**Kick-off: compact positioning table, 450 mm travel**

Builders of inspection and light assembly machines ask us for a single-axis positioning table: a driven carriage on a long base that carries a tool or a part. Their present tables are too slow and need regular adjustment. We expect to sell 400 a year. Other travels should follow from the same parts.

**Performance**
- Payload 180 kg, centred on the carriage. The table lies flat.
- Thrust 75 N continuous in a room at 25 °C, 225 N peak.
- 3 m/s, reached within the travel with a 5 kg tool.
- Repeatability within 3 µm once warm.
- Two-shift duty in a dry workshop, protected to IP30.

**Room and mass**
- At most 960 mm long, 240 mm wide and 110 mm high, moving cables included.
- Payload face no more than 80 mm above the bed.
- No more than 17 kg, so that one fitter can place it.

**What it must fit**
- Machine beds tapped M6 at 100 mm pitch, in two rows 50 mm apart. Customers can add holes.
- Existing tool plates with M6 screws on rectangles of 168 × 136, 168 × 46, 110 × 130 and 25 × 50 mm (along × across).
- Our separate servo drive: 230 V AC, 2.47 A continuous and 7.3 A peak. It takes position and limit signals, and 24 V and 5 V are available.
- Nine spare conductors must reach the tool.

**Money and shop**
Works cost should stay below 2,400 euros. We are a precision machine shop with a small assembly room. Tooling for the whole product is capped at 40,000 euros, and two fitters with hand tools must be able to build it.

## Design

Axes: x runs along the table, y across it with the cables at +y, and z is height above the bed.

## What the numbers ask for

With about 3.4 kg of moving parts and a 5 kg tool, 225 N gives 225 / 8.4 = 26.8 m/s². Reaching 3 m/s takes 3² / (2 × 26.8) = 168 mm, and stopping takes as much again. The 450 mm travel allows that. With 180 kg the acceleration is only 1.2 m/s², so that load stays below 0.75 m/s.

## Decisions

**1. Drive the carriage directly.** A 20 mm lead screw would turn at 9,000 rpm for 3 m/s. One with a 13 mm root, held over 650 mm, should stay below about 4,600 rpm to avoid whirling. A belt with a stiffness of 0.5 MN per unit strain stretches 75 / 500,000 × 700 = 0.1 mm, over thirty times the repeatability. A linear motor has neither limit, nor parts to retension.

**2. One row of magnets under a slotless coil unit.** An ironless motor between two magnet rows needs 64 magnets for this track, and the cost aim speaks against that. A toothed iron core needs fewer amperes but cogs. Flat coils under smooth iron use 32 magnets. The price is a 4.9 mm gap from magnet to iron and a pull of about 580 N on the guides.
- The magnets are 20 × 38 × 7 mm at 21 mm pitch. The 672 mm track covers 180 mm of iron plus 450 mm of travel and 20 mm of overtravel.
- Six coils of 175 turns give an estimated 31.8 N/A. So 75 N takes 2.36 A and 225 N takes 7.1 A, within the drive's limits by only 5% and 3%, which warm magnets can use up.
- At 3 m/s the back-EMF is 31.8 × 3 / 3 = 32 V a phase, well within a 230 V drive.
- The running gap is 1 mm.

**3. Two size 15 rails beside the motor.** Four narrow blocks share payload, carriage and magnet pull: (183.4 × 9.81 + 580) / 4 = 595 N each. Blocks of this size are rated in kilonewtons. Rails at y = ±45 leave the middle free for the motor, which keeps the payload face at 70 mm. One rail lies against a shoulder; the other has 0.5 mm of room and is aligned to it.

**4. Extrude the long parts.** A solid 780 × 150 × 55 mm base blank weighs 17.4 kg, and most of it would become chips. A 6063 extrusion, milled on its underside, seats and scale face and then drilled, saves that metal and can be sawn for other travels. Cover, carriage and heat sink follow the same rule.

**5. Close the top with a fixed cover and two strips.** Bellows folding to a sixth need about 90 mm at each end, and give the motor no air duct. Here a domed cover passes through an arched slot in the carriage. Two necks, directly above the guide blocks, join the carriage's top to its foot. A 0.1 mm steel strip closes the slot on each side and rises through the carriage. At a 38 mm radius its stress is 190,000 × 0.1 / (2 × 38) = 250 MPa. Acetal caps with felts lay the strips down again. Each cap is pressed on by two springs, 27 N together.

**6. Blow air through the carriage.** At 75 N the winding makes 3 × 2.36² × 4.7 = 79 W cold and about 103 W hot. A 40 mm fan blows under the cover and through nine fins above the motor. At an estimated 0.43 K/W the carriage reaches 25 + 103 × 0.43 = 69 °C, and the winding about 103 °C. An 80 °C cut-out on the motor tray protects the guide blocks.

**7. Measure at the carriage.** An optical head with 1 µm steps reads a tape on the base's inner wall. Three Hall latches commutate the motor. Limit and home switches read magnets that slide in a T-slot. The limit outputs conduct while the way is clear, so a broken wire also stops the drive.

**8. Stops for slow overruns only.** Rubber bumpers are met 10 mm past each limit. The bare carriage at 1.5 m/s carries ½ × 3.4 × 1.5² = 3.8 J. Full reverse thrust takes 225 × 0.010 = 2.3 J before contact, and the bumpers and continued thrust take the rest. Full crash stops would lengthen the table, so faster or loaded moves must be braked ahead of the limit. In a power cut that is not enough: see the weak spots.

**9. Stand the cable loop upright.** Laid on its side, the chain's loop sweeps 2 × 33 + 16 = 82 mm. Beside a 150 mm base that leaves 8 mm of the permitted width for tray and clearances. Upright, the loop reaches 95 mm high, but the table is only 215 mm wide. Two flat cables of three screened cores run from a connector box to a housing on the carriage. The signal sockets differ, so no cable fits the wrong one.

## How each piece is made

- **Extruded 6063-T6:** base, cover, carriage, heat sink. Base and carriage are milled at seats and joint faces.
- **Milled 6061-T6:** end blocks, connector box, cable housing, motor tray, brackets, clamps and trip dogs. Inside corners take ordinary cutters.
- **Turned 6061-T6:** bumper posts.
- **Laser-cut 5052-H32:** lids, saddle plate and chain tray; only the tray is bent.
- **Laser-cut steel:** nickel-plated magnet plates, blackened strip clamps, and hard 301 seal strips with dressed edges.
- **Stamped electrical steel:** 76 laminations a table, or 30,400 a year, which justify a compound die.
- **Plastics:** milled acetal caps, laser-cut acetal way liners and polycarbonate wire guard, milled laminate coil frame. None needs a mould.
- **Die-cut:** felts and cable grommet.
- **Coiled:** cap springs.
- **Board shop:** four FR4 boards.
- **Bought:** guides, magnets, coils, encoder, fan, bumpers, chain, connectors, warning signs and screws.

## Order of assembly

1. Screw the rails to the base, reference rail first. Bond the magnets to their plates and screw these down. Fit scale and trip dogs.
2. Stack the iron, pin it into the tray over the thermal switch, lay in the coils and pot them.
3. Screw motor, sensors and guide blocks to the carriage and run it on from one end. Tighten the outer block screws through notches in the base's lips at mid-travel. Stick on the warning signs.
4. Fit bumpers and fan to the end blocks, and the blocks to the base.
5. Slide in the cover, thread and clamp the strips, then fit the caps.
6. Fit housing, box, tray and chain, and plug in the leads.

For service, the housing lid comes off from below without loosening the housing. The box lid slides off sideways over the finished cables.

## Check against the brief

| Target | Verdict |
|---|---|
| 450 mm travel | Met: ±225 mm |
| 180 kg | 595 N a block; to be tested |
| 75 N and 225 N | Within the drive's current by estimate, but barely, with the iron at 25 + 103 × 0.46 = 72 °C under an 80 °C cut-out; warm magnet field and air flow to be worked out, then tested |
| 3 m/s with 5 kg | Needs 336 mm before friction; to be tested |
| 3 µm repeatability | To be tested, at steady temperature |
| Two-shift life | To be tested, strips and chain above all |
| IP30 | Fan guard gaps are 2.3 mm; whole table to be tested with the 2.5 mm probe |
| 960 × 240 × 110 mm | Met: about 869 × 215 × 95 mm with the cable loop at its worst |
| Payload face 80 mm | Met: 70 mm |
| 17 kg | Met: 15.2 kg |
| Bed and tool plates | Met: 12 screws on the bed's pattern, 8 more in added holes; 16 M6 threads on top |
| Drive and supplies | Supplies met: 230 V motor, 24 V fan and switches, 5 V encoder and Hall latches. Whether the drive has inputs for Hall latches and cut-out is still to be confirmed |
| Nine spare conductors | Met: nine, from a DE-9 port on the box to a DE-9 socket on the carriage |
| 2,400 euros | Not costed; served by the single magnet row, extrusions and standard guides; parts and labour to be priced before release |
| 40,000 euros tooling | Not costed; served by having no moulds; quotes needed for four extrusion dies, the lamination die and die-cutting tools |
| Hand assembly | To be tested on the first build |

Weak spots, all still open:
- The payload face gets hot at full continuous thrust. A 45 K rise lengthens the 200 mm carriage by 0.2 mm. Metal at 69 °C also burns a hand that rests on it, so the carriage carries two hot-surface warning signs: one in the groove of the payload face, and one on its free side for when a tool plate covers the first. Signs alone don't prevent burns: the builders must still agree to guard the carriage or to use less continuous thrust.
- In a warmer room, or with a failed fan, the cut-out opens sooner. Customers' room temperatures must be asked for, and the continuous thrust set to suit.
- The bed screws are reached only with the cover off; whether that suits the builders is not yet known.
- A safe stop in a power cut is missed. The bumpers do not stop a fast or loaded carriage, and the cut takes the drive's braking away. Before release shock absorbers, which the model doesn't have, must replace them at both ends, within the 960 − 869 = 91 mm of length still free. Their grade must suit the load, from the 5 kg tool at 3 m/s with ½ × 8.4 × 3² = 38 J to 180 kg with ½ × 183.4 × 0.75² = 52 J. Still to be worked out are that grade, the stroke, the seats beside the fan and the hold of the end blocks: over a 15 mm stroke, 52 J press with at least 52 / 0.015 = 3.5 kN on a block held by four M4 screws.

design.py (build123d, millimetres) builds the pieces and their assembly, and ends with product, the parts list, where each made piece names the folder of its shop programs. Its other words: bodies: what moves as one, the first standing still; joins: how the copies of a body hold; joints: a tree, each at 0 in the pose drawn; loops: pins that close a linkage; cables: drawn only; order: each copy with the way it comes from, and how far; show: about six seconds of the product at work; stands: false if it is held, hung or bolted down; mounted: what a wall, door or bench holds; slack: loose by nature, but captive; bends: pressed aside as the other moves; carries: the load of its use; yearly: how many are made in a year; spec: the ratings, loads, sizes and flows of such a product; drives: what moves each axis; tools: tool points with their payload. Part 1 of 3:

FILE: design.py
"""Direct-drive linear table, 150 mm wide, with 450 mm of travel.

A slotless coil unit under the carriage runs over one row of magnets, between two square rails.
A domed cover and two steel strips pass through the carriage and close the top.
x runs along the table; the cable module lies on the +y side.
"""
import cmath
import math

from build123d import *


UP = (Align.CENTER, Align.CENTER, Align.MIN)
DOWN = (Align.CENTER, Align.CENTER, Align.MAX)
CUT = Mode.SUBTRACT
PX, NX, PY, NY, PZ, NZ = (1, 0, 0), (-1, 0, 0), (0, 1, 0), (0, -1, 0), (0, 0, 1), (0, 0, -1)
BOTH = (-1, 1)
PITCH = {2: 0.4, 2.5: 0.45, 3: 0.5, 4: 0.7, 5: 0.8, 6: 1}  # ISO 261 coarse threads
CLEAR = {2: 2.4, 2.5: 2.9, 3: 3.4, 4: 4.5, 5: 5.5, 6: 6.6}  # ISO 273 medium clearance holes
RUN_OUT = 2  # pitches of drilled hole under a blind thread
POINT = 140  # angle of a drill's point
PRESS, DOWEL_PLAY, SLIP = 0.02, 0.03, 0.2  # a pin's hole: tight, locating, loose
LEAD_IN = 0.3


def pair(*values):
    return sorted(s * v for v in values for s in BOTH)


def grid(xs, ys, zs):
    return [(x, y, z) for x in xs for y in ys for z in zs]


# Axis
TRAVEL = 450
# Past a limit, full thrust and the two buffers stop the bare carriage from 1.5 m/s; from higher speeds the drive brakes ahead of the limit.
OVERTRAVEL = 10  # from the limit to the bumper
CARRIAGE_AT = -22

# Base
BASE_L, BASE_W, BASE_H = 780, 150, 55
SIDE_Y = BASE_W / 2
TOE_GROOVE_Z, TOE_GROOVE_DEPTH = (6, 11), 4
SIDE_GROOVE_Z, SIDE_GROOVE_DEPTH = (44, 48), 2.5
WALL_Y, LIP_Y, LIP_Z = 64, 56, 49  # inner wall and the lip over it
FLOOR_Z, FLOOR_Y, SEAT_Z, SHOULDER_Z = 8, 34, 13, 15  # magnet floor, rail seats and their shoulders
RAIL_SLACK = 0.5  # the second rail is aligned to the first and stands clear of its shoulder
SCORE_W, SCORE_DEPTH, SCORE_OFF = 1.2, 0.5, 20  # the fine grooves on each side of a strip
MOUNT_X = pair(50, 150, 250, 350)
MOUNT_Y, MOUNT_END_Y = 25, 12.5  # at each end the last pair lies between the bumper posts, where a straight key reaches it
MOUNT_HOLES = grid(MOUNT_X[1:-1] + pair(68), pair(MOUNT_Y), [FLOOR_Z])  # with those pairs, 20 counterbores for ISO 4762 M6
MOUNT_HOLES += grid(pair(MOUNT_X[-1]), pair(MOUNT_END_Y), [FLOOR_Z])
MOUNT_BORE_D, MOUNT_BORE_DEPTH = 11, 4
MOUNT_TAP_Y = 58
MOUNT_TAPS = grid(MOUNT_X, pair(MOUNT_TAP_Y), [0])  # 16 x M6
MOUNT_DOWELS, MOUNT_DOWEL_D = grid(pair(40), [0], [0]), 5  # H7
SIDE_THREAD = 7.2  # for the cable module
WINDOW_L, WINDOW_W, WINDOW_Z = 60, 9, 16.5  # under the read head at mid-travel, for its screws and a feeler gauge; the machine's bed closes it

# Guides: size 15 square rail with narrow blocks
RAIL_Y = 45
RAIL_L, RAIL_W, RAIL_H, RAIL_PITCH = 760, 15, 12.5, 60
RAIL_X = [k * RAIL_PITCH for k in range(-6, 7)]
RAIL_BORE_D, RAIL_BORE_DEPTH = 7.5, 5.3
RACE_Z, RACE_H, RACE_DEPTH, RACE_PLAY = 7.5, 4, 1.8, 0.05
BLOCK_X, BLOCK_HOLES = 57, 26
BLOCK_L, BLOCK_W, BLOCK_H, BLOCK_GAP, BLOCK_END, BLOCK_THREAD = 40, 34, 24, 4.5, 8.4, 6
UNDER_Z = SEAT_Z + BLOCK_H
KEY_Y, KEY_W = RAIL_Y + BLOCK_HOLES / 2, 4.5  # a notch in each lip at mid-travel lets a straight key down to the outer block screws

# Magnet track: north and south in turn, on through the joint of the plates
POLE, POLES_A_PLATE = 21, 16
MAGNET_L, MAGNET_W, MAGNET_H = 20, 38, 7
PLATE_L, PLATE_T = POLE * POLES_A_PLATE, 6
EAR_X, EAR_Y, EAR_W = pair(2.5 * POLE, 7.5 * POLE), 24, 9
PLATE_X = pair(PLATE_L / 2)
MAGNET_X = [(k + 0.5) * POLE for k in range(-POLES_A_PLATE, POLES_A_PLATE)]
PLATE_SCREWS = [(p + x, y, FLOOR_Z + PLATE_T) for p in PLATE_X for x in EAR_X for y in pair(EAR_Y)]

# Cover, strips and clamps
DOME_Z, DOME_R = 36, 28
STRIP_Y, STRIP_W = 45, 29.5
DOME_T, FLANGE_Y, FLANGE_Z, STRIP_T = 2.5, 35, 51, 0.1
RISE_R, RISE_ANGLE, RISE_FROM = 38, 20, 99  # the strip's wave through the carriage bends it to 250 MPa, half its fatigue limit
TAPE_W, TAPE_T, TAPE_SEAT = 3, 1.5, 3.5  # magnetic tape under each edge of a strip
CLAMP_L, CLAMP_W, CLAMP_T, CLAMP_SPAN = 40, 7.5, 1.5, 33
PIN_D, PIN_L, PIN_DEPTH = 2, 8, 6  # locates a strip's end
TAKE_UP = 1.6  # a slot at the far end lets the slack be pulled out before the strip is clamped

# End blocks, fan and bumpers
END_T, END_W, END_Z = 14, 149, 1
LENGTH = BASE_L + 2 * END_T
CLAMP_X = LENGTH / 2 - CLAMP_W / 2
CLAMP_Y = pair(STRIP_Y - CLAMP_SPAN / 2, STRIP_Y + CLAMP_SPAN / 2)
COVER_HOLES = grid(pair(CLAMP_X), CLAMP_Y[1:3], [BASE_H])
NOTCH_Y, NOTCH_R = 37.2, 2.1  # seat of the cover
END_SCREWS = [(y, 45) for y in pair(69)] + [(y, 6.5) for y in pair(52)]
END_BORE_D, END_BORE_DEPTH, END_THREAD = 8, 4.5, 12
FAN, FAN_T, FAN_Z, FAN_R = 40, 10, 26, 3.5
FAN_BORE, FAN_HOLES, FAN_PLAY, FAN_POCKET, GUARD_T, GUARD_SINK = 38, 32, 0.6, 7.5, 3, 1.5  # 40 mm fan frame
GUARD_GAP = 2.3  # under the 2.5 mm probe of IP30
FAN_SEAT = END_T - FAN_POCKET
FAN_SCREWS = [(y, FAN_Z + z) for y in pair(FAN_HOLES / 2) for z in pair(FAN_HOLES / 2)]
BUMPER_Y, BUMPER_Z, BUMPER_D, BUMPER_L, BUMPER_STUD = 27, 41.5, 17, 17, 8  # the tips meet the carriage between its underside and the cover's slot
POST_D, POST_STUD, POST_THREAD, POST_RELIEF, POST_BAR = 12, 8, 10, (3.8, 2), 3
POST_SEAT = 9.2  # depth of a post's thread in the end block
DUCT_HOLES, DUCT_THREAD = grid([END_T], pair(BUMPER_Y), [31.5]), 6  # M4 beside the fan, for a filter or a duct

# Carriage
CAR_L, CAR_W, TOP_Z, PLATE_Z = 200, 148, 70, 57
POST_L = BASE_L / 2 - TRAVEL / 2 - OVERTRAVEL - CAR_L / 2 - BUMPER_L
GROOVE_W, GROOVE_DEPTH = 38, 0.8
TONGUE_L, TONGUE_Y, TONGUE_R, TONGUE_ROOT = 110, 85, 6, 3.2
NECK_Y, FOOT_Y, FOOT_Z = 55, 62, 42.5
ARCH_PLAY, TUNNEL_R = 1.5, 18  # room round the cover, and the air tunnel under it
SLOT_W, SLOT_Z = 31, (63, 65.3)  # ways of the strips
LOAD_HOLES = grid(pair(84), pair(23, 68), [TOP_Z]) + grid(pair(55), pair(65), [TOP_Z]) + grid(pair(12.5), pair(25), [TOP_Z])  # M6
LOAD_SINK = 7.4
SIGN = (50, 12, 0.2)  # hot-surface signs: one lies in the groove, below the payload face, and one on the side away from the cables
BLOCK_SCREWS = grid(pair(BLOCK_X - BLOCK_HOLES / 2, BLOCK_X + BLOCK_HOLES / 2), pair(RAIL_Y - BLOCK_HOLES / 2, RAIL_Y + BLOCK_HOLES / 2), [TOP_Z])
PLUG_D = 10
PLUG_T, PLUG_BARB, PLUG_SEAT, WELL_D = 2, 0.12, 2.5, 8
SMALL_X, SMALL_Y = (12, 20, 28), (81, 93)  # M2 holes for plugs and ties
TONGUE_HOLES = grid(SMALL_X, SMALL_Y[:1], [TOP_Z])
WAY_W, WAY_Y, WAY_Z, WAY_R = 36, 38, 61.8, 5.2  # wire way up the neck and under the strip
GUARD_L, GUARD_Y, WIRE_GUARD_T = 82, 63, 1
DOWEL_D, DOWEL_L, DOWEL_DEPTH = 3, 10, 6
MOTOR_THREAD, JOINT_THREAD, BAR_THREAD, TONGUE_THREAD = 8.2, 9.2, 8, 4

# Carriage caps
CAP_L, CAP_Z, CAP_R = 44, (56.5, 69), 0.8
RAMP_W, RAMP_FROM, RAMP_ANGLE = 32, 11, 15
CAP_SCREW_Y, CAP_HOLE_Z, CAP_BORE_D = 68, 63, 7.5
CAP_PIN_Y, CAP_PIN_D, CAP_PIN_L, CAP_PIN_DEPTH, CAP_PIN_PLAY = 24, 4, 30, 10, 0.15  # dowels hold the cap level against the strips
SHOULDER_D, SHOULDER_L, SHOULDER_THREAD = 4, 30, 7
SPRING_D, SPRING_WIRE, SPRING_COILS, SPRING_FREE, SPRING_FITTED = 6.2, 0.8, 11, 23.5, 17  # 27 N a cap, against 8 N at full thrust
PAD_L, PAD_W, PAD_T = 8, 28, 0.5  # slide tape at the mouths of the strips' ways
LINER_L, LINER_W, LINER_T, LINER_PLAY = 198.6, 32.6, 1, 0.2  # a bar on ledges over each way, where the strip bows up; the caps keep it in
NOSE_L, FELT_X, FELT_W, FELT_T = 12, 40, 5, 3  # a felt in the cap's nose presses the strip down
FELT_SQUEEZE = 0.6
FELT_Z = BASE_H + STRIP_T - FELT_SQUEEZE
STRIP_HIGH = SLOT_Z[0] + PAD_T

# Coil unit: 8 poles under 6 coils. With 0.73 T amid the track and 350 turns a phase it gives 31.8 N an ampere rms: 79 N at 2.47 A, 232 N at 7.3 A.
# A phase has 4.7 ohms, and 75 N cost 103 W when hot. They leave by 0.3 K/W to the iron, 0.03 K/W through the tray, whose back is laid in
# thermal paste, and 0.43 K/W from carriage and fins to the air: in a room at 25 C the winding reaches 103 C (class F) and the iron 72 C.
# The cut-out opens with the tray at 80 C, before the carriage passes the 80 C that the guide blocks bear.
# The magnets pull the iron down with 580 N. No aluminium crosses them below the iron's back, and eddy currents drag with 1.2 N at 3 m/s.
AIR_GAP = 1
MOTOR_Z = FLOOR_Z + PLATE_T + MAGNET_H + AIR_GAP
MOTOR_W, POCKET_W, POCKET_Z = 54, 51, 29  # the tray is a channel as long as the carriage
SKIN, COIL_T, FILM_T, IRON_T, BOND_T = 0.3, 3.5, 0.1, 4.1, 0.1  # an elastic, heat-conducting glue lies behind the iron
COIL_Z = MOTOR_Z + SKIN
COIL_TOP = COIL_Z + COIL_T
IRON_TOP = COIL_TOP + FILM_T + IRON_T
BACK_Z = IRON_TOP + BOND_T
IRON_L, SHEET_T, SHEETS = 180, 0.5, 76  # at 8.6 poles the forces on its two ends cancel to within 3 N
IRON_W = SHEETS * SHEET_T
IRON_SEAT, FILM_WRAP = IRON_W + 0.3, 2.9  # the film is turned up both sides of the iron
TAB_X, TAB_W, TAB_H, TAB_R = pair(50), 8, 4.5, 0.5  # two tabs on the iron's back, by which four pins hang it in the tray
TAB_SLOT, TAB_SLOT_Z, SLOT_R = (TAB_W + 2 * SLIP, 42.4), 35, 2.1
IRON_PIN_Z, IRON_PIN_L = 32, 20
IRON_PINS = {s: grid(TAB_X, [s * MOTOR_W / 2], [IRON_PIN_Z]) for s in BOTH}
COILS, COIL_PITCH, COIL_SIDE = 6, 4 * POLE / 3, 10  # 25 nested layers of 7 turns, of wire up to 0.456 over its coats
COIL_X = [(k - (COILS - 1) / 2) * COIL_PITCH for k in range(COILS)]
FRAME_L, FRAME_W, FRAME_WEB, FRAME_R = 184, POCKET_W - SLIP, 1.2, 3.2  # holds the coils at their pitch, apart and off the tray
POCKET_L = IRON_L + 2 * SLIP
CELL = COIL_PITCH - FRAME_WEB, FRAME_W - 2 * FRAME_WEB
COIL_L, COIL_W = (size - SLIP for size in CELL)
MOTOR_SCREWS = grid(pair(96), pair(23), [BACK_Z])
MOTOR_DOWELS = grid(pair(40), [-23], [UNDER_Z])
SWITCH_SIZE, SWITCH_AT, SWITCH_POCKET = (4.5, 12, 3.5), (14, 11.5), (5.2, 15, 3.6)  # sleeved, behind the insulated iron and away from the winding
SWITCH_HOLE, SWITCH_HOLE_D = (SWITCH_AT[0], MOTOR_W / 2, 32), 3.1  # its leads' own way to the Hall board
SWITCH_SLEEVE = (3, 2, 8)  # lines that hole
TAIL_D, TAIL_Y, TAIL_Z, TAIL_PITCH = 0.8, 20.6, 28.3, 1.1  # the coils' sleeved tails lie beside the back iron
LEAD_X, LEAD_D, LEAD_WELL, LEAD_WELL_D = 6, 3.5, 22.5, 5.1  # they rise through a well to the motor lead
WELL_SLEEVE = (5, 4, 2.2)  # lines that well
SLEEVE_D, SLEEVE_GRIPPED, SLEEVE_Y = 6, 5.4, (24, 35.5)  # rubber round the motor lead, from the tray through a clamp
LEAD_Z = UNDER_Z - SLEEVE_GRIPPED / 2
CROSS_X, CROSS_W, CROSS_DEPTH = -4.5, 11, 4  # way for the encoder lead, which its 10 x 3 plug passes
CROSS_D, CROSS_GRIPPED = 3, 2.7
LEAD_CLAMP_X, LEAD_CLAMP_W, LEAD_CLAMP_T = (-9.5, 11.5), 6, 7.5  # one on each side of the motor keeps the leads off the rails
LEAD_SCREWS = grid([0], pair(SLEEVE_Y[1] - LEAD_CLAMP_W / 2), [UNDER_Z - LEAD_CLAMP_T])
SINK_L, SINK_W, SINK_T, FINS, FIN_T, FIN_PITCH = 194, 38, 2, 9, 1.2, 4
SINK_PLAY = 0.6  # round the sink's foot in the carriage, where both are left as extruded

# Sensors
BOARD_T, SPACER_D, SPACER_T = 1.6, 6, 0.5  # nylon washers keep a board's tracks off bare metal
HALL_L, HALL_H, HALL_Z, HALL_NOTCH = 52, 19, 17.5, (20, 7.5)
HALL_SCREWS = grid(pair(21), [MOTOR_W / 2], [33.2])
HALL_Y = MOTOR_W / 2 + SPACER_T
HALL_PLUG_AT, HALL_THREAD = (-15.5, 27.4), 5.5
SCALE_L, SCALE_W, SCALE_T, RIDE = 520, 6, 0.2, 0.8
HEAD_L, HEAD_W, HEAD_H, HEAD_HOLES = 35, 9, 13.5, 18
HEAD_Y = -WALL_Y + SCALE_T + RIDE + HEAD_W / 2
BRACKET_L, BRACKET_Y, BRACKET_T, BRACKET_SLOT = 56, (-62, -48), 5, 1.5
BRACKET_SCREWS = grid(pair(23), [-MOUNT_TAP_Y], [UNDER_Z - BRACKET_T])  # a straight key reaches both through the base's window
HEAD_Z = UNDER_Z - BRACKET_T - HEAD_H
HEAD_SCREWS = grid(pair(HEAD_HOLES / 2), [HEAD_Y], [HEAD_Z])
BAR_Y, BAR_T = (49, 58), 8  # carries the limit board
LIMIT_Y = BAR_Y[1] + SPACER_T
BAR_SCREWS = grid(pair(24), [52.5], [UNDER_Z - BAR_T])
LIMIT_L, LIMIT_H, LIMIT_Z, LIMIT_SPAN = 34, 24, 21, 12
LIMIT_SCREWS = grid(pair(13), [BAR_Y[1]], [UNDER_Z - BAR_T / 2])
LIMIT_PLUG_AT = (-9.5, 41)
TRIP_Z, TRIP_MOUTH, TRIP_ROOM = 27, (5.5, 1.7), (8.5, 4.5)  # T-slot in the wall: height and depth of mouth and room
DOG_L, DOG_PLAY, DOG_SCREWS = 48, 0.2, pair(20.5)  # an angled key reaches the set screws down the strip's slot, over the rail
DOG_MAGNET = (30, 3, 2)  # so long that a limit stays tripped until the bumpers are crushed flat
TRIP_REACH, HOME_REACH = 1, 3  # a limit switch and the home switch answer this far before their magnets
DOG_X = [HOME_REACH + DOG_MAGNET[0] / 2, *pair(TRAVEL / 2 + LIMIT_SPAN + TRIP_REACH + DOG_MAGNET[0] / 2)]  # home, with its magnet reversed, and both limits

# Cable housing on the carriage
SEAM = 0.2
HOUSING_Y, HOUSING_Z = 128, 53
HOUSING_TOP = TOP_Z - 0.5  # just under the payload face, so that an overhanging load never bears on it
LEDGE_Y, LID_T = 76.5, 2
ROOM_X, ROOM_Y, ROOM_Z, ROOM_R = (-92, 52), (88, 124), 65, 3.2
JOINT_SCREWS = grid(pair(36, 48), [80.5], [HOUSING_Z])
LID_X, LID_Y, LID_THREAD, LUG_R = 56, 85, 7, 4
LID_SCREWS = [(-96, 90, HOUSING_Z), *grid((-96, -51, 44), [123.5], [HOUSING_Z])]
CARD_X, CARD_Y, CARD_Z, BOSS_D, CARD_THREAD = (-43, 32), (100, 123), 62.5, 6, 4.5
CARD_SCREWS = [(-32, 104, CARD_Z), (12, 104, CARD_Z)]
EARTH_STUD, EARTH_THREAD = (-50, 97.3, CARD_Z), 4.6
CARD_PLUGS = {"encoder": (-2, 9), "limit": (-13, 5), "Hall": (-23, 6)}  # place along the edge and poles
USER_PLUG_Y, USER_AT = 110, (-72, 59.3)
USER_Y, USER_WALL, USER_RECESS = 121, 4, (33, 67)  # the socket is sunk into the side: width and top of its recess
POWER_PLUG_X, POWER_PLUG_W, POWER_PLUG_H = (16, 38), 9, 9

# Flat cable and chain
CHAIN_Y, CHAIN_W, CHAIN_H, LINK, LINKS = 101, 42, 16, 20, 45
CHEEK, LINK_PLAY, CROSSBAR, PIVOT_D = 2, 0.25, 1.8, 5
LOOP_R, CHAIN_SAG, CHAIN_BEND = (33, 28.5), 0.3, (-4, 42)  # the loop tightens as the upper run shortens
LYING = 24  # links that never leave the tray
TRAY_X = (-355, 430)  # it carries the whole lower run, which reaches 422 at the end of travel
TRAY_Y, TRAY_LIP = 127, 23
TRAY_LIP_END = 350
TRAY_Z, TRAY_T, TRAY_TOP, TRAY_R = 13, 2.5, 41, 4
TRAY_SCREWS, TRAY_SINK = grid(range(-330, 371, 140), [SIDE_Y], [35]), 6.72  # ISO 10642 M3, flush beside the loop
TOE_HOLES = grid(MOUNT_X[1:], [91], [TRAY_Z])  # the screws of toe clamps go in through these with the chain lifted
FIXED_PIVOT, MOVING_PIVOT = (-300, TRAY_Z + CHAIN_H / 2), (109, 57.5)
ANCHOR_L, ANCHOR_T = 35, 2
ANCHOR_SCREWS = grid((-328, -316), [CHAIN_Y], [TRAY_Z + ANCHOR_T])
CORE_D, CORE_GRIPPED = 4, 3.5  # free, and squeezed in a clamp
RIBBON_Y, RIBBON_W = [CHAIN_Y + y for y in pair(8.7)], 12.4
CORE_Y = [y + k * CORE_D for y in RIBBON_Y for k in (-1, 0, 1)]  # two ribbons of three cores
GRIP_Y = [CHAIN_Y + k * 17.5 for k in (-1, 0, 1)]
GRIP_X, GRIP_W, GRIP_T = -343, 12, 5.5  # clamp at the fixed end
SADDLE_X, SADDLE_W, SADDLE_Z, SADDLE_T = (57, 89), 46, MOVING_PIVOT[1] - CORE_GRIPPED / 2, 3  # clamp at the moving end
SADDLE_SCREWS = grid((62, 84), GRIP_Y, [SADDLE_Z])
HANGER_Z = MOVING_PIVOT[1] + CHAIN_H / 2
HANGER_SCREWS = grid([94.5], GRIP_Y[::2], [HANGER_Z])

# Connector box
BOX_X, BOX_Y, BOX_Z, BOX_R, BOX_WALL, BOX_LID_T = (-388, -358.5), (SIDE_Y, 140), (1, 65), 5, 3, 1.5
BOX_INSET = 4
BOX_LID_SCREWS = grid([BOX_X[1]], (BOX_Y[0] + BOX_INSET, BOX_Y[1] - BOX_INSET), (BOX_Z[0] + BOX_INSET, BOX_Z[1] - BOX_INSET))
BOX_LID_THREAD, BOX_LUG, BOX_INNER_R = 7.5, 7, 3.2
BOX_FACE, BOX_STEP, BOX_STEP_Y = 1.5, 7, 85  # the sockets' wall, and a step beside it for the earth screw
PORT_W, PORT_H, PORT_Z, GROMMET_T, GROMMET_RIM = 36, 7, TRAY_Z + GRIP_T, 1.5, 3  # the ribbons' way through the lid
GROMMET_SLIT = 1.5
BOX_SCREWS = grid([-366], [SIDE_Y], (16.5, 35))
BOX_PLUGS = [(x, BOX_Y[1], z) for x, _, z in BOX_SCREWS]  # close the driver's way in
FAN_WIRE_AT, FAN_WIRE_HOLE = (-376.5, SIDE_Y, 36), 6
BOX_EARTH = (BOX_X[0] + BOX_STEP, 81.5, 15)
LUG_T, LUG_L, LUG_BARREL, WASHER_T = 0.8, 10, 3, 0.4  # ring terminal and its lock washer
SHELL_E, SHELL_B = (30.8, 25, 17, 19.3), (53, 47, 39, 41.3)  # IEC 60807 D-sub: flange, screws, shell, back
DSUB_W, DSUB_T, DSUB_BACK, DSUB_BACK_W = 12.5, 0.8, 6.5, 10.6
DSUB_NUT, JACK_THREAD = 2.5, 4.5
SIGNAL_SOCKETS = grid([BOX_X[0]], [119], (14.5, 31.5, 48.5))  # spare, limit and encoder: none takes another's cable
MOTOR_SOCKET = (BOX_X[0], 91.5, 31.5)
PANEL_Y, PANEL_Z = (101, 130), (9, 54)
PANEL_PLUG_AT, FAN_PLUG_AT, SCREEN_PAD_AT = (115, 23), (105, 40), (126, 40)
PANEL_X = BOX_X[0] + BOX_FACE + DSUB_T + DSUB_BACK
JACK_SCREWS = [(x, y + s, z) for x, y, z in SIGNAL_SOCKETS for s in pair(SHELL_E[1] / 2)]
JACK_SCREWS += [(*MOTOR_SOCKET[:2], MOTOR_SOCKET[2] + s) for s in pair(SHELL_B[1] / 2)]
USER_JACKS = grid([USER_AT[0] + s for s in pair(SHELL_E[1] / 2)], [USER_Y], [USER_AT[1]])


# Features, for use inside a builder
def rect(xs, ys, r=0, mode=Mode.ADD):
    with Locations((sum(xs) / 2, sum(ys) / 2)):
        size = abs(xs[1] - xs[0]), abs(ys[1] - ys[0])
        RectangleRounded(*size, r, mode=mode) if r else Rectangle(*size, mode=mode)


def slab(xs, ys, zs, mode=Mode.ADD):
    with Locations((sum(xs) / 2, sum(ys) / 2, sum(zs) / 2)):
        Box(*(abs(b - a) for a, b in (xs, ys, zs)), mode=mode)


def about(middle, size):
    return middle - size / 2, middle + size / 2


def symmetric(half):
    """A polygon from its right half, given from the bottom up."""
    Polygon(*half, *[(-y, z) for y, z in reversed(half)], align=None)


def facing(spots, way):
    return [Plane(p, z_dir=way).location for p in spots]


def shifted(spots, way, by):
    return [tuple(Vector(p) + Vector(way) * by) for p in spots]


def bore(spots, way, d, depth):
    with Locations(*facing(spots, way)):
        Cylinder(d / 2, depth, align=UP, mode=CUT)


def drill(spots, way, d, depth):
    """A blind hole that ends in the drill's point."""
    bore(spots, way, d, depth)
    with Locations(*facing(shifted(spots, way, depth), way)):
        Cone(d / 2, 0, d / 2 / math.tan(math.radians(POINT / 2)), align=UP, mode=CUT)


def tap(spots, way, m, depth):
    """A blind thread with its drilled run-out."""
    drill(spots, way, m - PITCH[m], depth + RUN_OUT * PITCH[m])
    bore(spots, way, m, depth)


def countersink(spots, way, d):
    with Locations(*facing(spots, way)):
        Cone(d / 2, 0, d / 2, align=UP, mode=CUT)


def seat(spots, way, d, depth, hole=drill):
    """A hole that takes a pin, plug or spring, with a lead-in."""
    hole(spots, way, d, depth)
    countersink(spots, way, d + 2 * LEAD_IN)


def corners(sketch, *points):
    return [sketch.vertices().sort_by_distance((*p, 0))[0] for p in points]


def on_arc(r, z):
    """Half the width of a circle about the dome's centre at the height z."""
    return math.sqrt(r * r - (z - DOME_Z) ** 2)


def scores(ys):
    for y in ys:
        Polygon((y - SCORE_W / 2, BASE_H), (y, BASE_H - SCORE_DEPTH), (y + SCORE_W / 2, BASE_H), align=None, mode=CUT)


def dsub_opening(shell, upright=False):
    RectangleRounded(shell[3] + 0.6, DSUB_BACK_W + 0.6, 2.1, rotation=90 * upright)


# The fixed pieces
def base_section():
    with BuildSketch() as section:
        symmetric([(SIDE_Y, 0), (SIDE_Y, BASE_H)])
        half = [(FLOOR_Y, FLOOR_Z), (FLOOR_Y + 2, SEAT_Z), (RAIL_Y + RAIL_W / 2, SEAT_Z), (RAIL_Y + RAIL_W / 2, SHOULDER_Z), (WALL_Y, SHOULDER_Z),
                (WALL_Y, LIP_Z), (LIP_Y, LIP_Z), (LIP_Y, BASE_H - TAPE_T), (LIP_Y + TAPE_SEAT, BASE_H - TAPE_T), (LIP_Y + TAPE_SEAT, BASE_H)]
        Polygon(*half, *[(-y, z) for y, z in reversed(half)], align=None, mode=CUT)
        rect((RAIL_Y, RAIL_Y + RAIL_W / 2 + RAIL_SLACK), (SEAT_Z, SHOULDER_Z), mode=CUT)
        for s in BOTH:
            rect((s * SIDE_Y, s * (SIDE_Y - TOE_GROOVE_DEPTH)), TOE_GROOVE_Z, mode=CUT)
            rect((s * SIDE_Y, s * (SIDE_Y - SIDE_GROOVE_DEPTH)), SIDE_GROOVE_Z, mode=CUT)
        rect((WALL_Y, WALL_Y + TRIP_MOUTH[1]), about(TRIP_Z, TRIP_MOUTH[0]), mode=CUT)
        rect((WALL_Y + TRIP_MOUTH[1], WALL_Y + TRIP_ROOM[1]), about(TRIP_Z, TRIP_ROOM[0]), mode=CUT)
        scores(pair(STRIP_Y + SCORE_OFF))
        fillet(corners(section, *[(y, z) for y in pair(WALL_Y) for z in (SHOULDER_Z, LIP_Z)], *[(y, BASE_H) for y in pair(SIDE_Y)]), 1)
        fillet(corners(section, *[(y, z) for y in pair(SIDE_Y) for z in TOE_GROOVE_Z + SIDE_GROOVE_Z]), 0.5)
    return section.sketch


def head_window():
    with BuildSketch() as window:
        with Locations((0, WINDOW_W / 2 - WALL_Y)):
            SlotOverall(WINDOW_L, WINDOW_W)
    return window.sketch


def key_notches():
    with BuildSketch(Plane.XY.offset(BASE_H)) as notches:
        with Locations(*[(0, y) for y in pair(KEY_Y - KEY_W / 2)]):
            SlotCenterToCenter(KEY_W, KEY_W, rotation=90)
    return notches.sketch


def make_base():
    with BuildPart() as base:
        extrude(Plane.YZ * base_section(), BASE_L / 2, both=True)
        bore(MOUNT_HOLES, NZ, CLEAR[6], FLOOR_Z)
        bore(MOUNT_HOLES, NZ, MOUNT_BORE_D, MOUNT_BORE_DEPTH)
        bore(MOUNT_TAPS, PZ, 6, SHOULDER_Z)
        seat(MOUNT_DOWELS, PZ, MOUNT_DOWEL_D, FLOOR_Z)
        bore(grid(RAIL_X, pair(RAIL_Y), [0]), PZ, 4, SEAT_Z)
        bore([(x, y, 0) for x, y, _ in PLATE_SCREWS], PZ, 3, FLOOR_Z)
        for s in BOTH:
            tap([(s * BASE_L / 2, y, z) for y, z in END_SCREWS], (-s, 0, 0), 4, END_THREAD)
        tap(TRAY_SCREWS, NY, 3, SIDE_THREAD)
        tap(BOX_SCREWS, NY, 4, SIDE_THREAD)
        extrude(head_window(), WINDOW_Z, dir=PZ, mode=CUT)
        extrude(key_notches(), BASE_H - LIP_Z, dir=NZ, mode=CUT)
        bore([FAN_WIRE_AT], NY, FAN_WIRE_HOLE, SIDE_Y - WALL_Y)
    return base.part


def cover_section():
    inner = DOME_R - DOME_T
    with BuildSketch() as section:
        with Locations((0, DOME_Z)):
            Circle(DOME_R)
        rect(pair(FLANGE_Y), (FLANGE_Z, BASE_H))
        with Locations((0, DOME_Z)):
            Circle(inner, mode=CUT)
        rect(pair(FLANGE_Y), (0, FLANGE_Z), mode=CUT)
        for s in BOTH:
            rect((s * FLANGE_Y, s * (FLANGE_Y - TAPE_SEAT)), (BASE_H - TAPE_T, BASE_H), mode=CUT)
        scores(pair(STRIP_Y - SCORE_OFF))
        fillet(corners(section, *[(y, BASE_H) for y in pair(on_arc(DOME_R, BASE_H))]), 2)
        fillet(corners(section, *[(y, FLANGE_Z) for y in pair(on_arc(inner, FLANGE_Z))]), 2.5)
    return section.sketch


def make_cover():
    with BuildPart() as cover:
        extrude(Plane.YZ * cover_section(), LENGTH / 2, both=True)
        bore(COVER_HOLES, NZ, CLEAR[3], BASE_H - FLANGE_Z)
    return cover.part


def end_block_outline():
    arch = DOME_R - DOME_T - 0.2
    with BuildSketch() as outline:
        rect(pair(END_W / 2), (END_Z, BASE_H), 1)
        rect(pair(NOTCH_Y), (FLANGE_Z, BASE_H), mode=CUT)
        with Locations((0, DOME_Z)):
            Circle(arch)
        fillet(corners(outline, *[(y, FLANGE_Z) for y in pair(NOTCH_Y, on_arc(arch, FLANGE_Z))]), NOTCH_R)
    return outline.sketch


END_CLAMP_HOLES = [(END_T - CLAMP_W / 2, y, FLANGE_Z if abs(y) < NOTCH_Y else BASE_H) for y in CLAMP_Y]
END_PIN_HOLES = grid([END_T - CLAMP_W / 2], pair(STRIP_Y), [BASE_H])
END_CLAMP_THREAD = 45.8  # the height at which the clamp screws' threads end


def make_end_block():
    """Its inner face lies at x = 0."""
    with BuildPart() as block:
        extrude(Plane.YZ * end_block_outline(), END_T, dir=PX)
        with BuildSketch(Plane.YZ.offset(END_T)):
            rect(about(0, FAN + FAN_PLAY), about(FAN_Z, FAN + FAN_PLAY), FAN_R)
        extrude(amount=-FAN_POCKET, mode=CUT)
        bore([(0, 0, FAN_Z)], PX, FAN_BORE, END_T)
        bore([(0, y, z) for y, z in FAN_SCREWS], PX, 3, END_T)
        tap(grid([0], pair(BUMPER_Y), [BUMPER_Z]), PX, 5, POST_SEAT)
        tap(DUCT_HOLES, NX, 4, DUCT_THREAD)
        bore([(END_T, y, z) for y, z in END_SCREWS], NX, CLEAR[4], END_T)
        bore([(END_T, y, z) for y, z in END_SCREWS], NX, END_BORE_D, END_BORE_DEPTH)
        for hole in END_CLAMP_HOLES:
            tap([hole], NZ, 3, hole[2] - END_CLAMP_THREAD)
        seat(END_PIN_HOLES, NZ, PIN_D - PRESS, PIN_DEPTH)
    return block.part


RISE = math.radians(RISE_ANGLE)
RISE_SLOPE = (STRIP_HIGH - BASE_H - (2 * RISE_R + STRIP_T) * (1 - math.cos(RISE))) / math.sin(RISE)
RISE_TO = RISE_FROM + (2 * RISE_R + STRIP_T) * math.sin(RISE) + RISE_SLOPE * math.cos(RISE)


def strip_eyes(extra=0):
    with BuildSketch() as eyes:
        with Locations((-CLAMP_X, 0)):
            Circle((PIN_D + SLIP) / 2)
        with Locations((CLAMP_X + extra, 0)):
            SlotCenterToCenter(TAKE_UP, PIN_D + SLIP)
    return eyes.sketch


def make_strip():
    """A flat spring strip."""
    bend = RISE_R + STRIP_T / 2
    lead = bend * math.tan(RISE / 2)
    low, high = BASE_H + STRIP_T / 2, STRIP_HIGH + STRIP_T / 2
    wave = [(CARRIAGE_AT + x, z) for x, z in ((lead - RISE_TO, low), (-RISE_FROM - lead, high), (RISE_FROM + lead, high), (RISE_TO - lead, low))]
    with BuildPart() as strip:
        with BuildSketch(Plane.XZ):
            with BuildLine():
                FilletPolyline((-LENGTH / 2, low), *wave, (LENGTH / 2, low), radius=bend)
                offset(amount=STRIP_T / 2)
            make_face()
            rect(pair(LENGTH / 2), (0, TOP_Z), mode=Mode.INTERSECT)
        extrude(amount=STRIP_W / 2, both=True)
        extrude(Plane.XY.offset(BASE_H) * strip_eyes(), 1, both=True, mode=CUT)
    return strip.part


def make_strip_clamp():
    with BuildPart() as clamp:
        with BuildSketch():
            SlotOverall(CLAMP_L, CLAMP_W, rotation=90)
        extrude(amount=CLAMP_T)
        bore(grid([0], pair(CLAMP_SPAN / 2), [0]), PZ, CLEAR[3], CLAMP_T)
        bore([(0, 0, 0)], PZ, PIN_D + SLIP, CLAMP_T)
    return clamp.part


POST_EDGE = 0.5
POST_PROFILE = [(2.5 - POST_EDGE, -POST_STUD), (2.5, POST_EDGE - POST_STUD), (2.5, -POST_RELIEF[1]), (POST_RELIEF[0] / 2, -POST_RELIEF[1]),
                (POST_RELIEF[0] / 2, 0), (POST_D / 2, 0), (POST_D / 2, POST_L - POST_EDGE), (POST_D / 2 - POST_EDGE, POST_L)]


def make_bumper_post():
    """An M5 stud below its shoulder, M4 for the bumper, and a cross hole for a tommy bar."""
    with BuildPart() as post:
        with BuildSketch(Plane.XZ):
            Polygon((0, -POST_STUD), *POST_PROFILE, (0, POST_L), align=None)
        revolve(axis=Axis.Z)
        tap([(0, 0, POST_L)], NZ, 4, POST_THREAD)
        bore([(0, -POST_D / 2, POST_L / 2)], PY, POST_BAR, POST_D)
    return post.part


def make_magnet_plate():
    with BuildPart() as plate:
        with BuildSketch() as outline:
            Rectangle(PLATE_L, MAGNET_W)
            with Locations(*[(x, 0) for x in EAR_X]):
                SlotCenterToCenter(2 * EAR_Y, EAR_W, rotation=90)
            fillet(corners(outline, *[(x + s, y) for x in EAR_X for s in pair(EAR_W / 2) for y in pair(MAGNET_W / 2)]), 2.5)
        extrude(amount=PLATE_T)
        bore(grid(EAR_X, pair(EAR_Y), [0]), PZ, CLEAR[3], PLATE_T)
    return plate.part


DOG_T, DOG_FOOT = TRIP_ROOM[1] - DOG_PLAY, TRIP_ROOM[1] - TRIP_MOUTH[1] - DOG_PLAY
DOG_W, DOG_NECK = TRIP_ROOM[0] - 2 * DOG_PLAY, TRIP_MOUTH[0] - 2 * DOG_PLAY


def dog_pocket():
    with BuildSketch(Plane.XY.offset(DOG_T)) as pocket:
        SlotCenterToCenter(DOG_MAGNET[0], DOG_MAGNET[1] + SLIP)
    return pocket.sketch


def make_trip_dog():
    """Slides in the wall's T-slot with a bar magnet in its face; two set screws jack it against the lips."""
    with BuildPart() as dog:
        Box(DOG_L, DOG_W, DOG_FOOT, align=UP)
        Box(DOG_L, DOG_NECK, DOG_T, align=UP)
        extrude(dog_pocket(), DOG_MAGNET[2], dir=NZ, mode=CUT)
        bore(grid(DOG_SCREWS, [0], [0]), PZ, 3, DOG_T)
    return dog.part


# The carriage and what rides on it
def carriage_section():
    with BuildSketch() as arch:
        with Locations((0, DOME_Z)):
            Circle(DOME_R + ARCH_PLAY)
        rect(pair(FLANGE_Y + ARCH_PLAY), (FLANGE_Z - ARCH_PLAY, PLATE_Z), 1)
        with Locations((0, DOME_Z)):
            Circle(DOME_R - DOME_T - ARCH_PLAY, mode=CUT)
        rect(pair(NECK_Y), (0, FLANGE_Z - ARCH_PLAY), mode=CUT)
    with BuildSketch() as section:
        symmetric([(FOOT_Y, UNDER_Z), (FOOT_Y, FOOT_Z), (NECK_Y, FOOT_Z), (NECK_Y, PLATE_Z), (CAR_W / 2, PLATE_Z), (CAR_W / 2, TOP_Z)])
        rect((0, TONGUE_Y), (PLATE_Z, TOP_Z))
        rect(pair(GROOVE_W / 2), (TOP_Z - GROOVE_DEPTH, TOP_Z), mode=CUT)
        add(arch.sketch, mode=CUT)
        for y in pair(STRIP_Y):
            rect(about(y, SLOT_W), (SLOT_Z[0], SLOT_Z[1] + LINER_T), 0.5, CUT)
            rect(about(y, LINER_W + 2 * LINER_PLAY), (SLOT_Z[1], SLOT_Z[1] + LINER_T + LINER_PLAY), 0.2, CUT)
        with Locations((0, DOME_Z)):
            Circle(TUNNEL_R, mode=CUT)
        rect(about(0, SINK_W + 2 * SINK_PLAY), (UNDER_Z, UNDER_Z + SINK_T + SINK_PLAY), mode=CUT)
    return section.sketch


def plate_outline(grow=0):
    """The carriage's top with the tongue that carries the wires out to the cable housing."""
    with BuildSketch() as outline:
        rect(pair(CAR_L / 2), (-CAR_W / 2, CAR_W / 2 + grow))
        rect(pair(TONGUE_L / 2 + grow), (0, TONGUE_Y + grow))
        fillet(corners(outline, *[(x, TONGUE_Y + grow) for x in pair(TONGUE_L / 2 + grow)]), TONGUE_R + grow)
        fillet(corners(outline, *[(x, CAR_W / 2 + grow) for x in pair(TONGUE_L / 2 + grow)]), TONGUE_ROOT - grow)
    return outline.sketch


def make_carriage():
    with BuildPart() as carriage:
        extrude(Plane.YZ * carriage_section(), CAR_L / 2, both=True)
        extrude(plate_outline(), TOP_Z, dir=PZ, mode=Mode.INTERSECT)
        with BuildSketch(Plane.XY.offset(WAY_Z)):
            rect(about(0, WAY_W), (WAY_Y, HOUSING_Y), WAY_R)
        extrude(amount=UNDER_Z - WAY_Z, mode=CUT)
        with BuildSketch(Plane.XY.offset(PLATE_Z)):
            rect(about(0, GUARD_L + 0.4), (GUARD_Y - 0.2, HOUSING_Y), WAY_R)
        extrude(amount=WIRE_GUARD_T, mode=CUT)
        bore(LOAD_HOLES, NZ, 6, TOP_Z - PLATE_Z)
        countersink(LOAD_HOLES, NZ, LOAD_SINK)
        bore(BLOCK_SCREWS, NZ, PLUG_D, PLUG_SEAT)
        bore(BLOCK_SCREWS, NZ, WELL_D, TOP_Z - FOOT_Z)
        bore(BLOCK_SCREWS, NZ, CLEAR[4], TOP_Z - UNDER_Z)
        tap(TONGUE_HOLES, NZ, 2, TONGUE_THREAD)
        tap([(x, y, UNDER_Z) for x, y, _ in MOTOR_SCREWS], PZ, 4, MOTOR_THREAD)
        tap([(x, y, PLATE_Z) for x, y, _ in JOINT_SCREWS], PZ, 4, JOINT_THREAD)
        tap([(x, y, UNDER_Z) for x, y, _ in BAR_SCREWS + LEAD_SCREWS], PZ, 3, BAR_THREAD)
        bore([(x, y, UNDER_Z) for x, y, _ in BRACKET_SCREWS], PZ, 3, FOOT_Z - UNDER_Z)
        seat(MOTOR_DOWELS, PZ, DOWEL_D - PRESS, DOWEL_DEPTH)
        for s in BOTH:
            tap(grid([s * CAR_L / 2], pair(CAP_SCREW_Y), [CAP_HOLE_Z]), (-s, 0, 0), 3, SHOULDER_THREAD + 1)
            seat(grid([s * CAR_L / 2], pair(CAP_PIN_Y), [CAP_HOLE_Z]), (-s, 0, 0), CAP_PIN_D - PRESS, CAP_PIN_DEPTH)
    return carriage.part


def make_way_liner():
    with BuildPart() as liner:
        with BuildSketch():
            RectangleRounded(LINER_L, LINER_W, 2)
        extrude(amount=LINER_T)
    return liner.part


RAMP = math.tan(math.radians(RAMP_ANGLE))
CAP_ARCH = DOME_R + 1
CAP_BORE_DEPTH = CAP_L - SHOULDER_L + SPRING_FITTED
CAP_PIN_HOLE = CAP_PIN_L - CAP_PIN_DEPTH + 1


def cap_outline():
    with BuildSketch() as outline:
        rect(pair(CAR_W / 2), CAP_Z, CAP_R)
        with Locations((0, DOME_Z)):
            Circle(CAP_ARCH, mode=CUT)
    return outline.sketch


def felt_seats():
    with BuildSketch(Plane.XY.offset(FELT_Z + FELT_T)) as seats:
        with Locations(*[(FELT_X, y) for y in pair(STRIP_Y)]):
            SlotOverall(PAD_W, FELT_W, rotation=90)
    return seats.sketch


def make_cap():
    """It covers the strips' slopes, and its felts lay them down again. The face on the carriage lies at x = 0."""
    nose = CAP_L - NOSE_L
    with BuildPart() as cap:
        extrude(Plane.YZ * cap_outline(), CAP_L, dir=PX)
        for y in pair(STRIP_Y):
            with BuildSketch(Plane.XZ.offset(-y)):
                Polygon((RAMP_FROM, CAP_Z[1]), (CAP_L, CAP_Z[1] - (CAP_L - RAMP_FROM) * RAMP), (CAP_L, CAP_Z[1]), align=None)
                Polygon((0, CAP_Z[0]), (nose, CAP_Z[0]), (0, CAP_Z[0] + nose * RAMP), align=None)
            extrude(amount=RAMP_W / 2, both=True, mode=CUT)
        extrude(felt_seats(), CAP_Z[0] - FELT_Z - FELT_T, dir=PZ, mode=CUT)
        bore(grid([0], pair(CAP_SCREW_Y), [CAP_HOLE_Z]), PX, CLEAR[SHOULDER_D], CAP_L)
        seat(grid([CAP_L], pair(CAP_SCREW_Y), [CAP_HOLE_Z]), NX, CAP_BORE_D, CAP_BORE_DEPTH, bore)
        seat(grid([0], pair(CAP_PIN_Y), [CAP_HOLE_Z]), PX, CAP_PIN_D + CAP_PIN_PLAY, CAP_PIN_HOLE)
    return cap.part


def make_felt_wiper():
    with BuildPart() as felt:
        with BuildSketch():
            SlotOverall(PAD_W + 0.4, FELT_W + 0.4, rotation=90)
        extrude(amount=FELT_T)
    return felt.part


def make_cap_spring():
    with BuildPart() as spring:
        Cylinder(SPRING_D / 2, SPRING_FITTED, align=UP)
        Cylinder(SPRING_D / 2 - SPRING_WIRE, SPRING_FITTED, align=UP, mode=CUT)
    return spring.part


def iron_pockets():
    """In the iron's seat: the slots for its tabs, and the thermal switch's pocket."""
    with BuildSketch(Plane.XY.offset(BACK_Z)) as slots:
        with Locations(*[(x, 0) for x in TAB_X]):
            RectangleRounded(*TAB_SLOT, SLOT_R)
    with BuildSketch(Plane.XY.offset(BACK_Z)) as pocket:
        with Locations(SWITCH_AT):
            RectangleRounded(*SWITCH_POCKET[:2], SLOT_R)
    return slots.sketch, pocket.sketch


def sleeve_notch():
    with BuildSketch(Plane.XY.offset(UNDER_Z)) as notch:
        rect(about(LEAD_X, SLEEVE_D), (LEAD_WELL - LEAD_WELL_D / 2, SLEEVE_Y[1]), SLOT_R)
    return notch.sketch


def make_motor_tray():
    """A channel with open ends, whose low walls run beside the magnets and not over them."""
    slots, pocket = iron_pockets()
    with BuildPart() as tray:
        slab(pair(FRAME_L / 2), pair(MOTOR_W / 2), (MOTOR_Z, BACK_Z))
        slab(pair(FRAME_L / 2), pair(POCKET_W / 2), (MOTOR_Z, POCKET_Z), CUT)
        slab(pair(FRAME_L / 2), pair(IRON_SEAT / 2), (POCKET_Z, BACK_Z), CUT)
        slab(pair(CAR_L / 2), pair(MOTOR_W / 2), (BACK_Z, UNDER_Z))
        extrude(Plane.XY.offset(POCKET_Z - BACK_Z) * slots, TAB_SLOT_Z - POCKET_Z, dir=PZ, mode=CUT)
        extrude(pocket, SWITCH_POCKET[2], dir=PZ, mode=CUT)
        slab(about(CROSS_X, CROSS_W), pair(MOTOR_W), (UNDER_Z - CROSS_DEPTH, UNDER_Z), CUT)
        extrude(sleeve_notch(), SLEEVE_GRIPPED, dir=NZ, mode=CUT)
        bore([(LEAD_X, LEAD_WELL, POCKET_Z)], PZ, LEAD_WELL_D, UNDER_Z - POCKET_Z)
        bore(MOTOR_SCREWS, PZ, CLEAR[4], UNDER_Z - BACK_Z)
        seat(MOTOR_DOWELS, NZ, DOWEL_D + DOWEL_PLAY, DOWEL_L / 2)
        for s in BOTH:
            seat(IRON_PINS[s], (0, -s, 0), PIN_D - PRESS, MOTOR_W / 4, bore)
        bore([SWITCH_HOLE], NY, SWITCH_HOLE_D, MOTOR_W / 2 - SWITCH_AT[1])
        tap(HALL_SCREWS, NY, 2.5, HALL_THREAD)
    return tray.part


def make_lamination():
    """Its back lies at y = 0. The sheets are coated with bonding varnish, and baked into one stack on two pins."""
    with BuildPart() as sheet:
        with BuildSketch() as outline:
            rect(about(0, IRON_L), (-IRON_T, 0))
            for x in TAB_X:
                rect(about(x, TAB_W), (0, TAB_H))
            fillet(outline.vertices(), TAB_R)
            with Locations(*[(x, IRON_PIN_Z - IRON_TOP) for x in TAB_X]):
                Circle((PIN_D + SLIP) / 2, mode=CUT)
        extrude(amount=SHEET_T)
    return sheet.part


def coil_cells():
    with BuildSketch(Plane.XY.offset(MOTOR_Z)) as cells:
        with Locations(*[(x, 0) for x in COIL_X]):
            RectangleRounded(*CELL, FRAME_R)
    return cells.sketch


def make_coil_frame():
    """An insulating ladder with a cell for each coil. Its end walls fit over the iron's ends and close the tray for the resin."""
    with BuildPart() as frame:
        slab(pair(FRAME_L / 2), pair(FRAME_W / 2), (MOTOR_Z, POCKET_Z))
        slab(pair(FRAME_L / 2), pair(IRON_W / 2), (POCKET_Z, BACK_Z))
        slab(pair(POCKET_L / 2), pair(FRAME_W / 2), (COIL_TOP, BACK_Z), CUT)
        extrude(coil_cells(), COIL_TOP - MOTOR_Z, dir=PZ, mode=CUT)
    return frame.part

LEAD_GROOVES = [(about(LEAD_X, SLEEVE_D), SLEEVE_GRIPPED), (about(CROSS_X, CROSS_D + 2 * SLIP), CROSS_GRIPPED)]


def make_lead_clamp():
    """Squeezes the motor lead's sleeve and the encoder lead against the carriage, on which its face z = 0 lies."""
    with BuildPart() as clamp:
        slab(LEAD_CLAMP_X, about(0, LEAD_CLAMP_W), (-LEAD_CLAMP_T, 0))
        for xs, depth in LEAD_GROOVES:
            slab(xs, pair(LEAD_CLAMP_W), (-depth, 0), CUT)
        bore([(0, 0, 0)], NZ, CLEAR[3], LEAD_CLAMP_T)
    return clamp.part


def heat_sink_section():
    with BuildSketch() as section:
        rect(about(0, SINK_W), (UNDER_Z, UNDER_Z + SINK_T))
        for k in range(FINS):
            y = (k - (FINS - 1) / 2) * FIN_PITCH
            tip = DOME_Z + math.sqrt((TUNNEL_R - 0.5) ** 2 - (abs(y) + FIN_T / 2) ** 2)
            rect(about(y, FIN_T), (UNDER_Z + SINK_T / 2, tip), 0.5)
    return section.sketch


def make_heat_sink():
    with BuildPart() as sink:
        extrude(Plane.YZ * heat_sink_section(), SINK_L / 2, both=True)
    return sink.part


def make_head_bracket():
    """Its slots set the read head's gap to the scale."""
    with BuildPart() as bracket:
        with BuildSketch(Plane.XY.offset(UNDER_Z)):
            rect(about(0, BRACKET_L), BRACKET_Y, 2)
            with Locations(*[p[:2] for p in BRACKET_SCREWS]):
                SlotCenterToCenter(BRACKET_SLOT, CLEAR[3], rotation=90, mode=CUT)
        extrude(amount=-BRACKET_T)
        bore(HEAD_SCREWS, PZ, 2.5, UNDER_Z - HEAD_Z)
    return bracket.part


def make_limit_bar():
    with BuildPart() as bar:
        slab(about(0, BRACKET_L), BAR_Y, (UNDER_Z - BAR_T, UNDER_Z))
        bore(BAR_SCREWS, PZ, CLEAR[3], BAR_T)
        bore(LIMIT_SCREWS, NY, 2.5, BAR_Y[1] - BAR_Y[0])
    return bar.part


def make_wire_guard():
    """An insulating sheet that keeps the wires off the lip of the base."""
    with BuildPart() as guard:
        with BuildSketch():
            rect(about(0, GUARD_L), (GUARD_Y, HOUSING_Y), WAY_R)
            rect(about(0, WAY_W - 1), (LIP_Y, TONGUE_Y), 1)
            rect(pair(CAR_L), (TONGUE_Y, HOUSING_Y), mode=CUT)
        extrude(amount=WIRE_GUARD_T)
        bore([(x, y, 0) for x, y, _ in JOINT_SCREWS[1:3]], PZ, CLEAR[4], WIRE_GUARD_T)
    return guard.part


def housing_room():
    """The hollow for board and plugs, with two lugs for the lid's screws."""
    (first, y, _), (second, _, _) = LID_SCREWS[2:]
    with BuildSketch() as room:
        rect(ROOM_X, (ROOM_Y[0], USER_Y - USER_WALL), ROOM_R)
        rect((0, ROOM_X[1]), (ROOM_Y[0], y - LUG_R), ROOM_R)
        rect((first + LUG_R, second - LUG_R), ROOM_Y, ROOM_R)
        fillet(corners(room, (first + LUG_R, USER_Y - USER_WALL), (second - LUG_R, y - LUG_R)), 1)
    return room.sketch


def ribbon_channels():
    with BuildSketch(Plane.XY.offset(HOUSING_Z)) as channels:
        for y in RIBBON_Y:
            rect((ROOM_X[1] - 3 * ROOM_R, CAR_L / 2 + 2 * ROOM_R), about(y, RIBBON_W), ROOM_R)
    return channels.sketch


def user_recess():
    with BuildSketch(Plane.XZ.offset(-HOUSING_Y)) as recess:
        rect(about(USER_AT[0], USER_RECESS[0]), (HOUSING_Z - 3, USER_RECESS[1]), 2.1)
    return recess.sketch


def user_opening():
    with BuildSketch(Plane.XZ.offset(-USER_Y)) as opening:
        with Locations(USER_AT):
            dsub_opening(SHELL_E)
    return opening.sketch


def make_cable_housing():
    recess_y = about(CHAIN_Y, SADDLE_W + 1)
    with BuildPart() as housing:
        slab(pair(CAR_L / 2), (CAR_W / 2 + SEAM, HOUSING_Y), (HOUSING_Z, HOUSING_TOP))
        extrude(Plane.XY.offset(PLATE_Z) * plate_outline(SEAM), TOP_Z, dir=PZ, mode=CUT)
        slab(pair(CAR_L), (0, LEDGE_Y), (HOUSING_Z, PLATE_Z), CUT)
        extrude(Plane.XY.offset(HOUSING_Z) * housing_room(), ROOM_Z - HOUSING_Z, dir=PZ, mode=CUT)
        with Locations(*CARD_SCREWS, EARTH_STUD):
            Cylinder(BOSS_D / 2, ROOM_Z - CARD_Z, align=UP)
        slab(about(0, WAY_W), (LEDGE_Y, ROOM_Y[0]), (HOUSING_Z, WAY_Z), CUT)  # open below, for the leads with their plugs on
        with BuildSketch(Plane.XY.offset(HOUSING_Z)):
            rect((SADDLE_X[0], CAR_L), recess_y, ROOM_R)
        extrude(amount=SADDLE_Z - HOUSING_Z, mode=CUT)
        extrude(ribbon_channels(), SADDLE_Z + CORE_GRIPPED - HOUSING_Z, dir=PZ, mode=CUT)
        with BuildSketch(Plane.XY.offset(HOUSING_Z)):
            rect((SADDLE_X[1], CAR_L), about(CHAIN_Y, CHAIN_W + 1), ROOM_R)
        extrude(amount=HANGER_Z - HOUSING_Z, mode=CUT)
        extrude(user_recess(), HOUSING_Y - USER_Y, dir=NY, mode=CUT)
        extrude(user_opening(), USER_WALL, dir=NY, mode=CUT)
        bore(USER_JACKS, NY, 3, USER_WALL)
        bore(JOINT_SCREWS, PZ, CLEAR[4], PLATE_Z - HOUSING_Z)
        bore(SADDLE_SCREWS + HANGER_SCREWS, PZ, 3, TOP_Z)
        bore(grid(SMALL_X, SMALL_Y[1:], [ROOM_Z]), PZ, 2, TOP_Z)
        tap(LID_SCREWS, PZ, 3, LID_THREAD)
        tap(CARD_SCREWS, PZ, 2.5, CARD_THREAD)
        tap([EARTH_STUD], PZ, 3, EARTH_THREAD)
    return housing.part


def make_housing_lid():
    with BuildPart() as lid:
        with BuildSketch():
            rect((-CAR_L / 2, LID_X), (LID_Y, HOUSING_Y), 1)
            rect(about(0, WAY_W + 4), (LEDGE_Y, HOUSING_Y), 1)
            rect(about(USER_AT[0], USER_RECESS[0]), (USER_Y, HOUSING_Y + 2), 1, CUT)
        extrude(amount=LID_T)
        bore([(x, y, 0) for x, y, _ in LID_SCREWS], PZ, CLEAR[3], LID_T)
    return lid.part


def make_saddle_plate():
    """Squeezes both ribbons into their channels in the housing."""
    with BuildPart() as plate:
        with BuildSketch():
            rect((SADDLE_X[0] + 0.5, SADDLE_X[1]), about(CHAIN_Y, SADDLE_W), ROOM_R)
        extrude(amount=SADDLE_T)
        bore([(x, y, 0) for x, y, _ in SADDLE_SCREWS], PZ, CLEAR[3], SADDLE_T)
    return plate.part


# The fixed end of the cable module
GRIP_SCREWS = grid([GRIP_X], GRIP_Y, [TRAY_Z + 2 * GRIP_T])
TRAY_NUTS = [(x, y, TRAY_Z - TRAY_T) for x, y, _ in GRIP_SCREWS + ANCHOR_SCREWS]
CLINCH_HOLE = 4.2  # for M3 self-clinching nuts


def make_chain_tray():
    """A channel: its high side is screwed to the base, and its low lip guides the chain."""
    with BuildPart() as tray:
        with BuildSketch(Plane.YZ.offset(TRAY_X[0])) as section:
            rect((SIDE_Y, TRAY_Y), (TRAY_Z - TRAY_T, TRAY_Z))
            rect((SIDE_Y, SIDE_Y + TRAY_T), (TRAY_Z - TRAY_T, TRAY_TOP))
            rect((TRAY_Y - TRAY_T, TRAY_Y), (TRAY_Z - TRAY_T, TRAY_LIP))
            fillet(corners(section, (SIDE_Y, TRAY_Z - TRAY_T), (TRAY_Y, TRAY_Z - TRAY_T)), 2 * TRAY_T)
            fillet(corners(section, (SIDE_Y + TRAY_T, TRAY_Z), (TRAY_Y - TRAY_T, TRAY_Z)), TRAY_T)
        extrude(amount=TRAY_X[1] - TRAY_X[0])
        slab((TRAY_LIP_END, TRAY_X[1]), (TRAY_Y - 2 * TRAY_T, TRAY_Y), (0, TRAY_LIP), CUT)
        fillet(tray.edges().filter_by(Axis.Y).filter_by_position(Axis.Z, TRAY_LIP - 1, TRAY_TOP + 1), TRAY_R)
        fillet(tray.edges().filter_by(Axis.Z).sort_by_distance((TRAY_X[1], TRAY_Y, TRAY_Z))[0], TRAY_R)
        bore(TRAY_SCREWS, PY, CLEAR[3], TRAY_T)
        countersink(shifted(TRAY_SCREWS, PY, TRAY_T), NY, TRAY_SINK)
        bore(TRAY_NUTS, PZ, CLINCH_HOLE, TRAY_T)
        bore(TOE_HOLES, NZ, MOUNT_BORE_D, TRAY_T)
    return tray.part


def make_clamp_bar():
    """Two of these, face to face, grip the ribbons."""
    with BuildPart() as bar:
        Box(GRIP_W, CHAIN_W, GRIP_T, align=DOWN)
        for y in RIBBON_Y:
            slab(pair(GRIP_W), about(y - CHAIN_Y, RIBBON_W), (-CORE_GRIPPED / 2, 0), CUT)
        bore([(0, y - CHAIN_Y, 0) for y in GRIP_Y], NZ, CLEAR[3], GRIP_T)
    return bar.part


def box_room():
    """The hollow, with a lug in each corner for the lid's screws."""
    ys, zs = ((lo + BOX_WALL, hi - BOX_WALL) for lo, hi in (BOX_Y, BOX_Z))
    lug_ys, lug_zs = ((lo + BOX_LUG, hi - BOX_LUG) for lo, hi in (BOX_Y, BOX_Z))
    with BuildSketch() as room:
        rect(ys, lug_zs, BOX_INNER_R)
        rect(lug_ys, zs, BOX_INNER_R)
        fillet(corners(room, *[(y, z) for y in lug_ys for z in lug_zs]), 0.6)
    return room.sketch


def socket_well():
    with BuildSketch() as well:
        add(box_room())
        rect((BOX_STEP_Y, BOX_Y[1]), (BOX_Z[0] + BOX_WALL, BOX_Z[1] - BOX_WALL), BOX_INNER_R, Mode.INTERSECT)
    return well.sketch


def socket_openings():
    with BuildSketch(Plane.YZ.offset(BOX_X[0])) as openings:
        with Locations(*[p[1:] for p in SIGNAL_SOCKETS]):
            dsub_opening(SHELL_E)
        with Locations(MOTOR_SOCKET[1:]):
            dsub_opening(SHELL_B, upright=True)
    return openings.sketch


def make_connector_box():
    with BuildPart() as box:
        with BuildSketch(Plane.YZ.offset(BOX_X[0])):
            rect(BOX_Y, BOX_Z, BOX_R)
        extrude(amount=BOX_X[1] - BOX_X[0])
        extrude(Plane.YZ.offset(BOX_X[0] + BOX_STEP) * box_room(), BOX_X[1] - BOX_X[0], dir=PX, mode=CUT)
        extrude(Plane.YZ.offset(BOX_X[0] + BOX_FACE) * socket_well(), BOX_STEP, dir=PX, mode=CUT)
        extrude(socket_openings(), BOX_FACE, dir=PX, mode=CUT)
        bore(JACK_SCREWS, PX, CLEAR[3], BOX_FACE)
        tap([BOX_EARTH], NX, 3, EARTH_THREAD)
        tap(BOX_LID_SCREWS, NX, 3, BOX_LID_THREAD)
        bore(BOX_SCREWS, PY, CLEAR[4], BOX_WALL)
        seat(BOX_PLUGS, NY, PLUG_D, PLUG_T, bore)
        bore(BOX_PLUGS, NY, WELL_D, BOX_WALL)
        bore([FAN_WIRE_AT], PY, FAN_WIRE_HOLE, BOX_WALL)
    return box.part
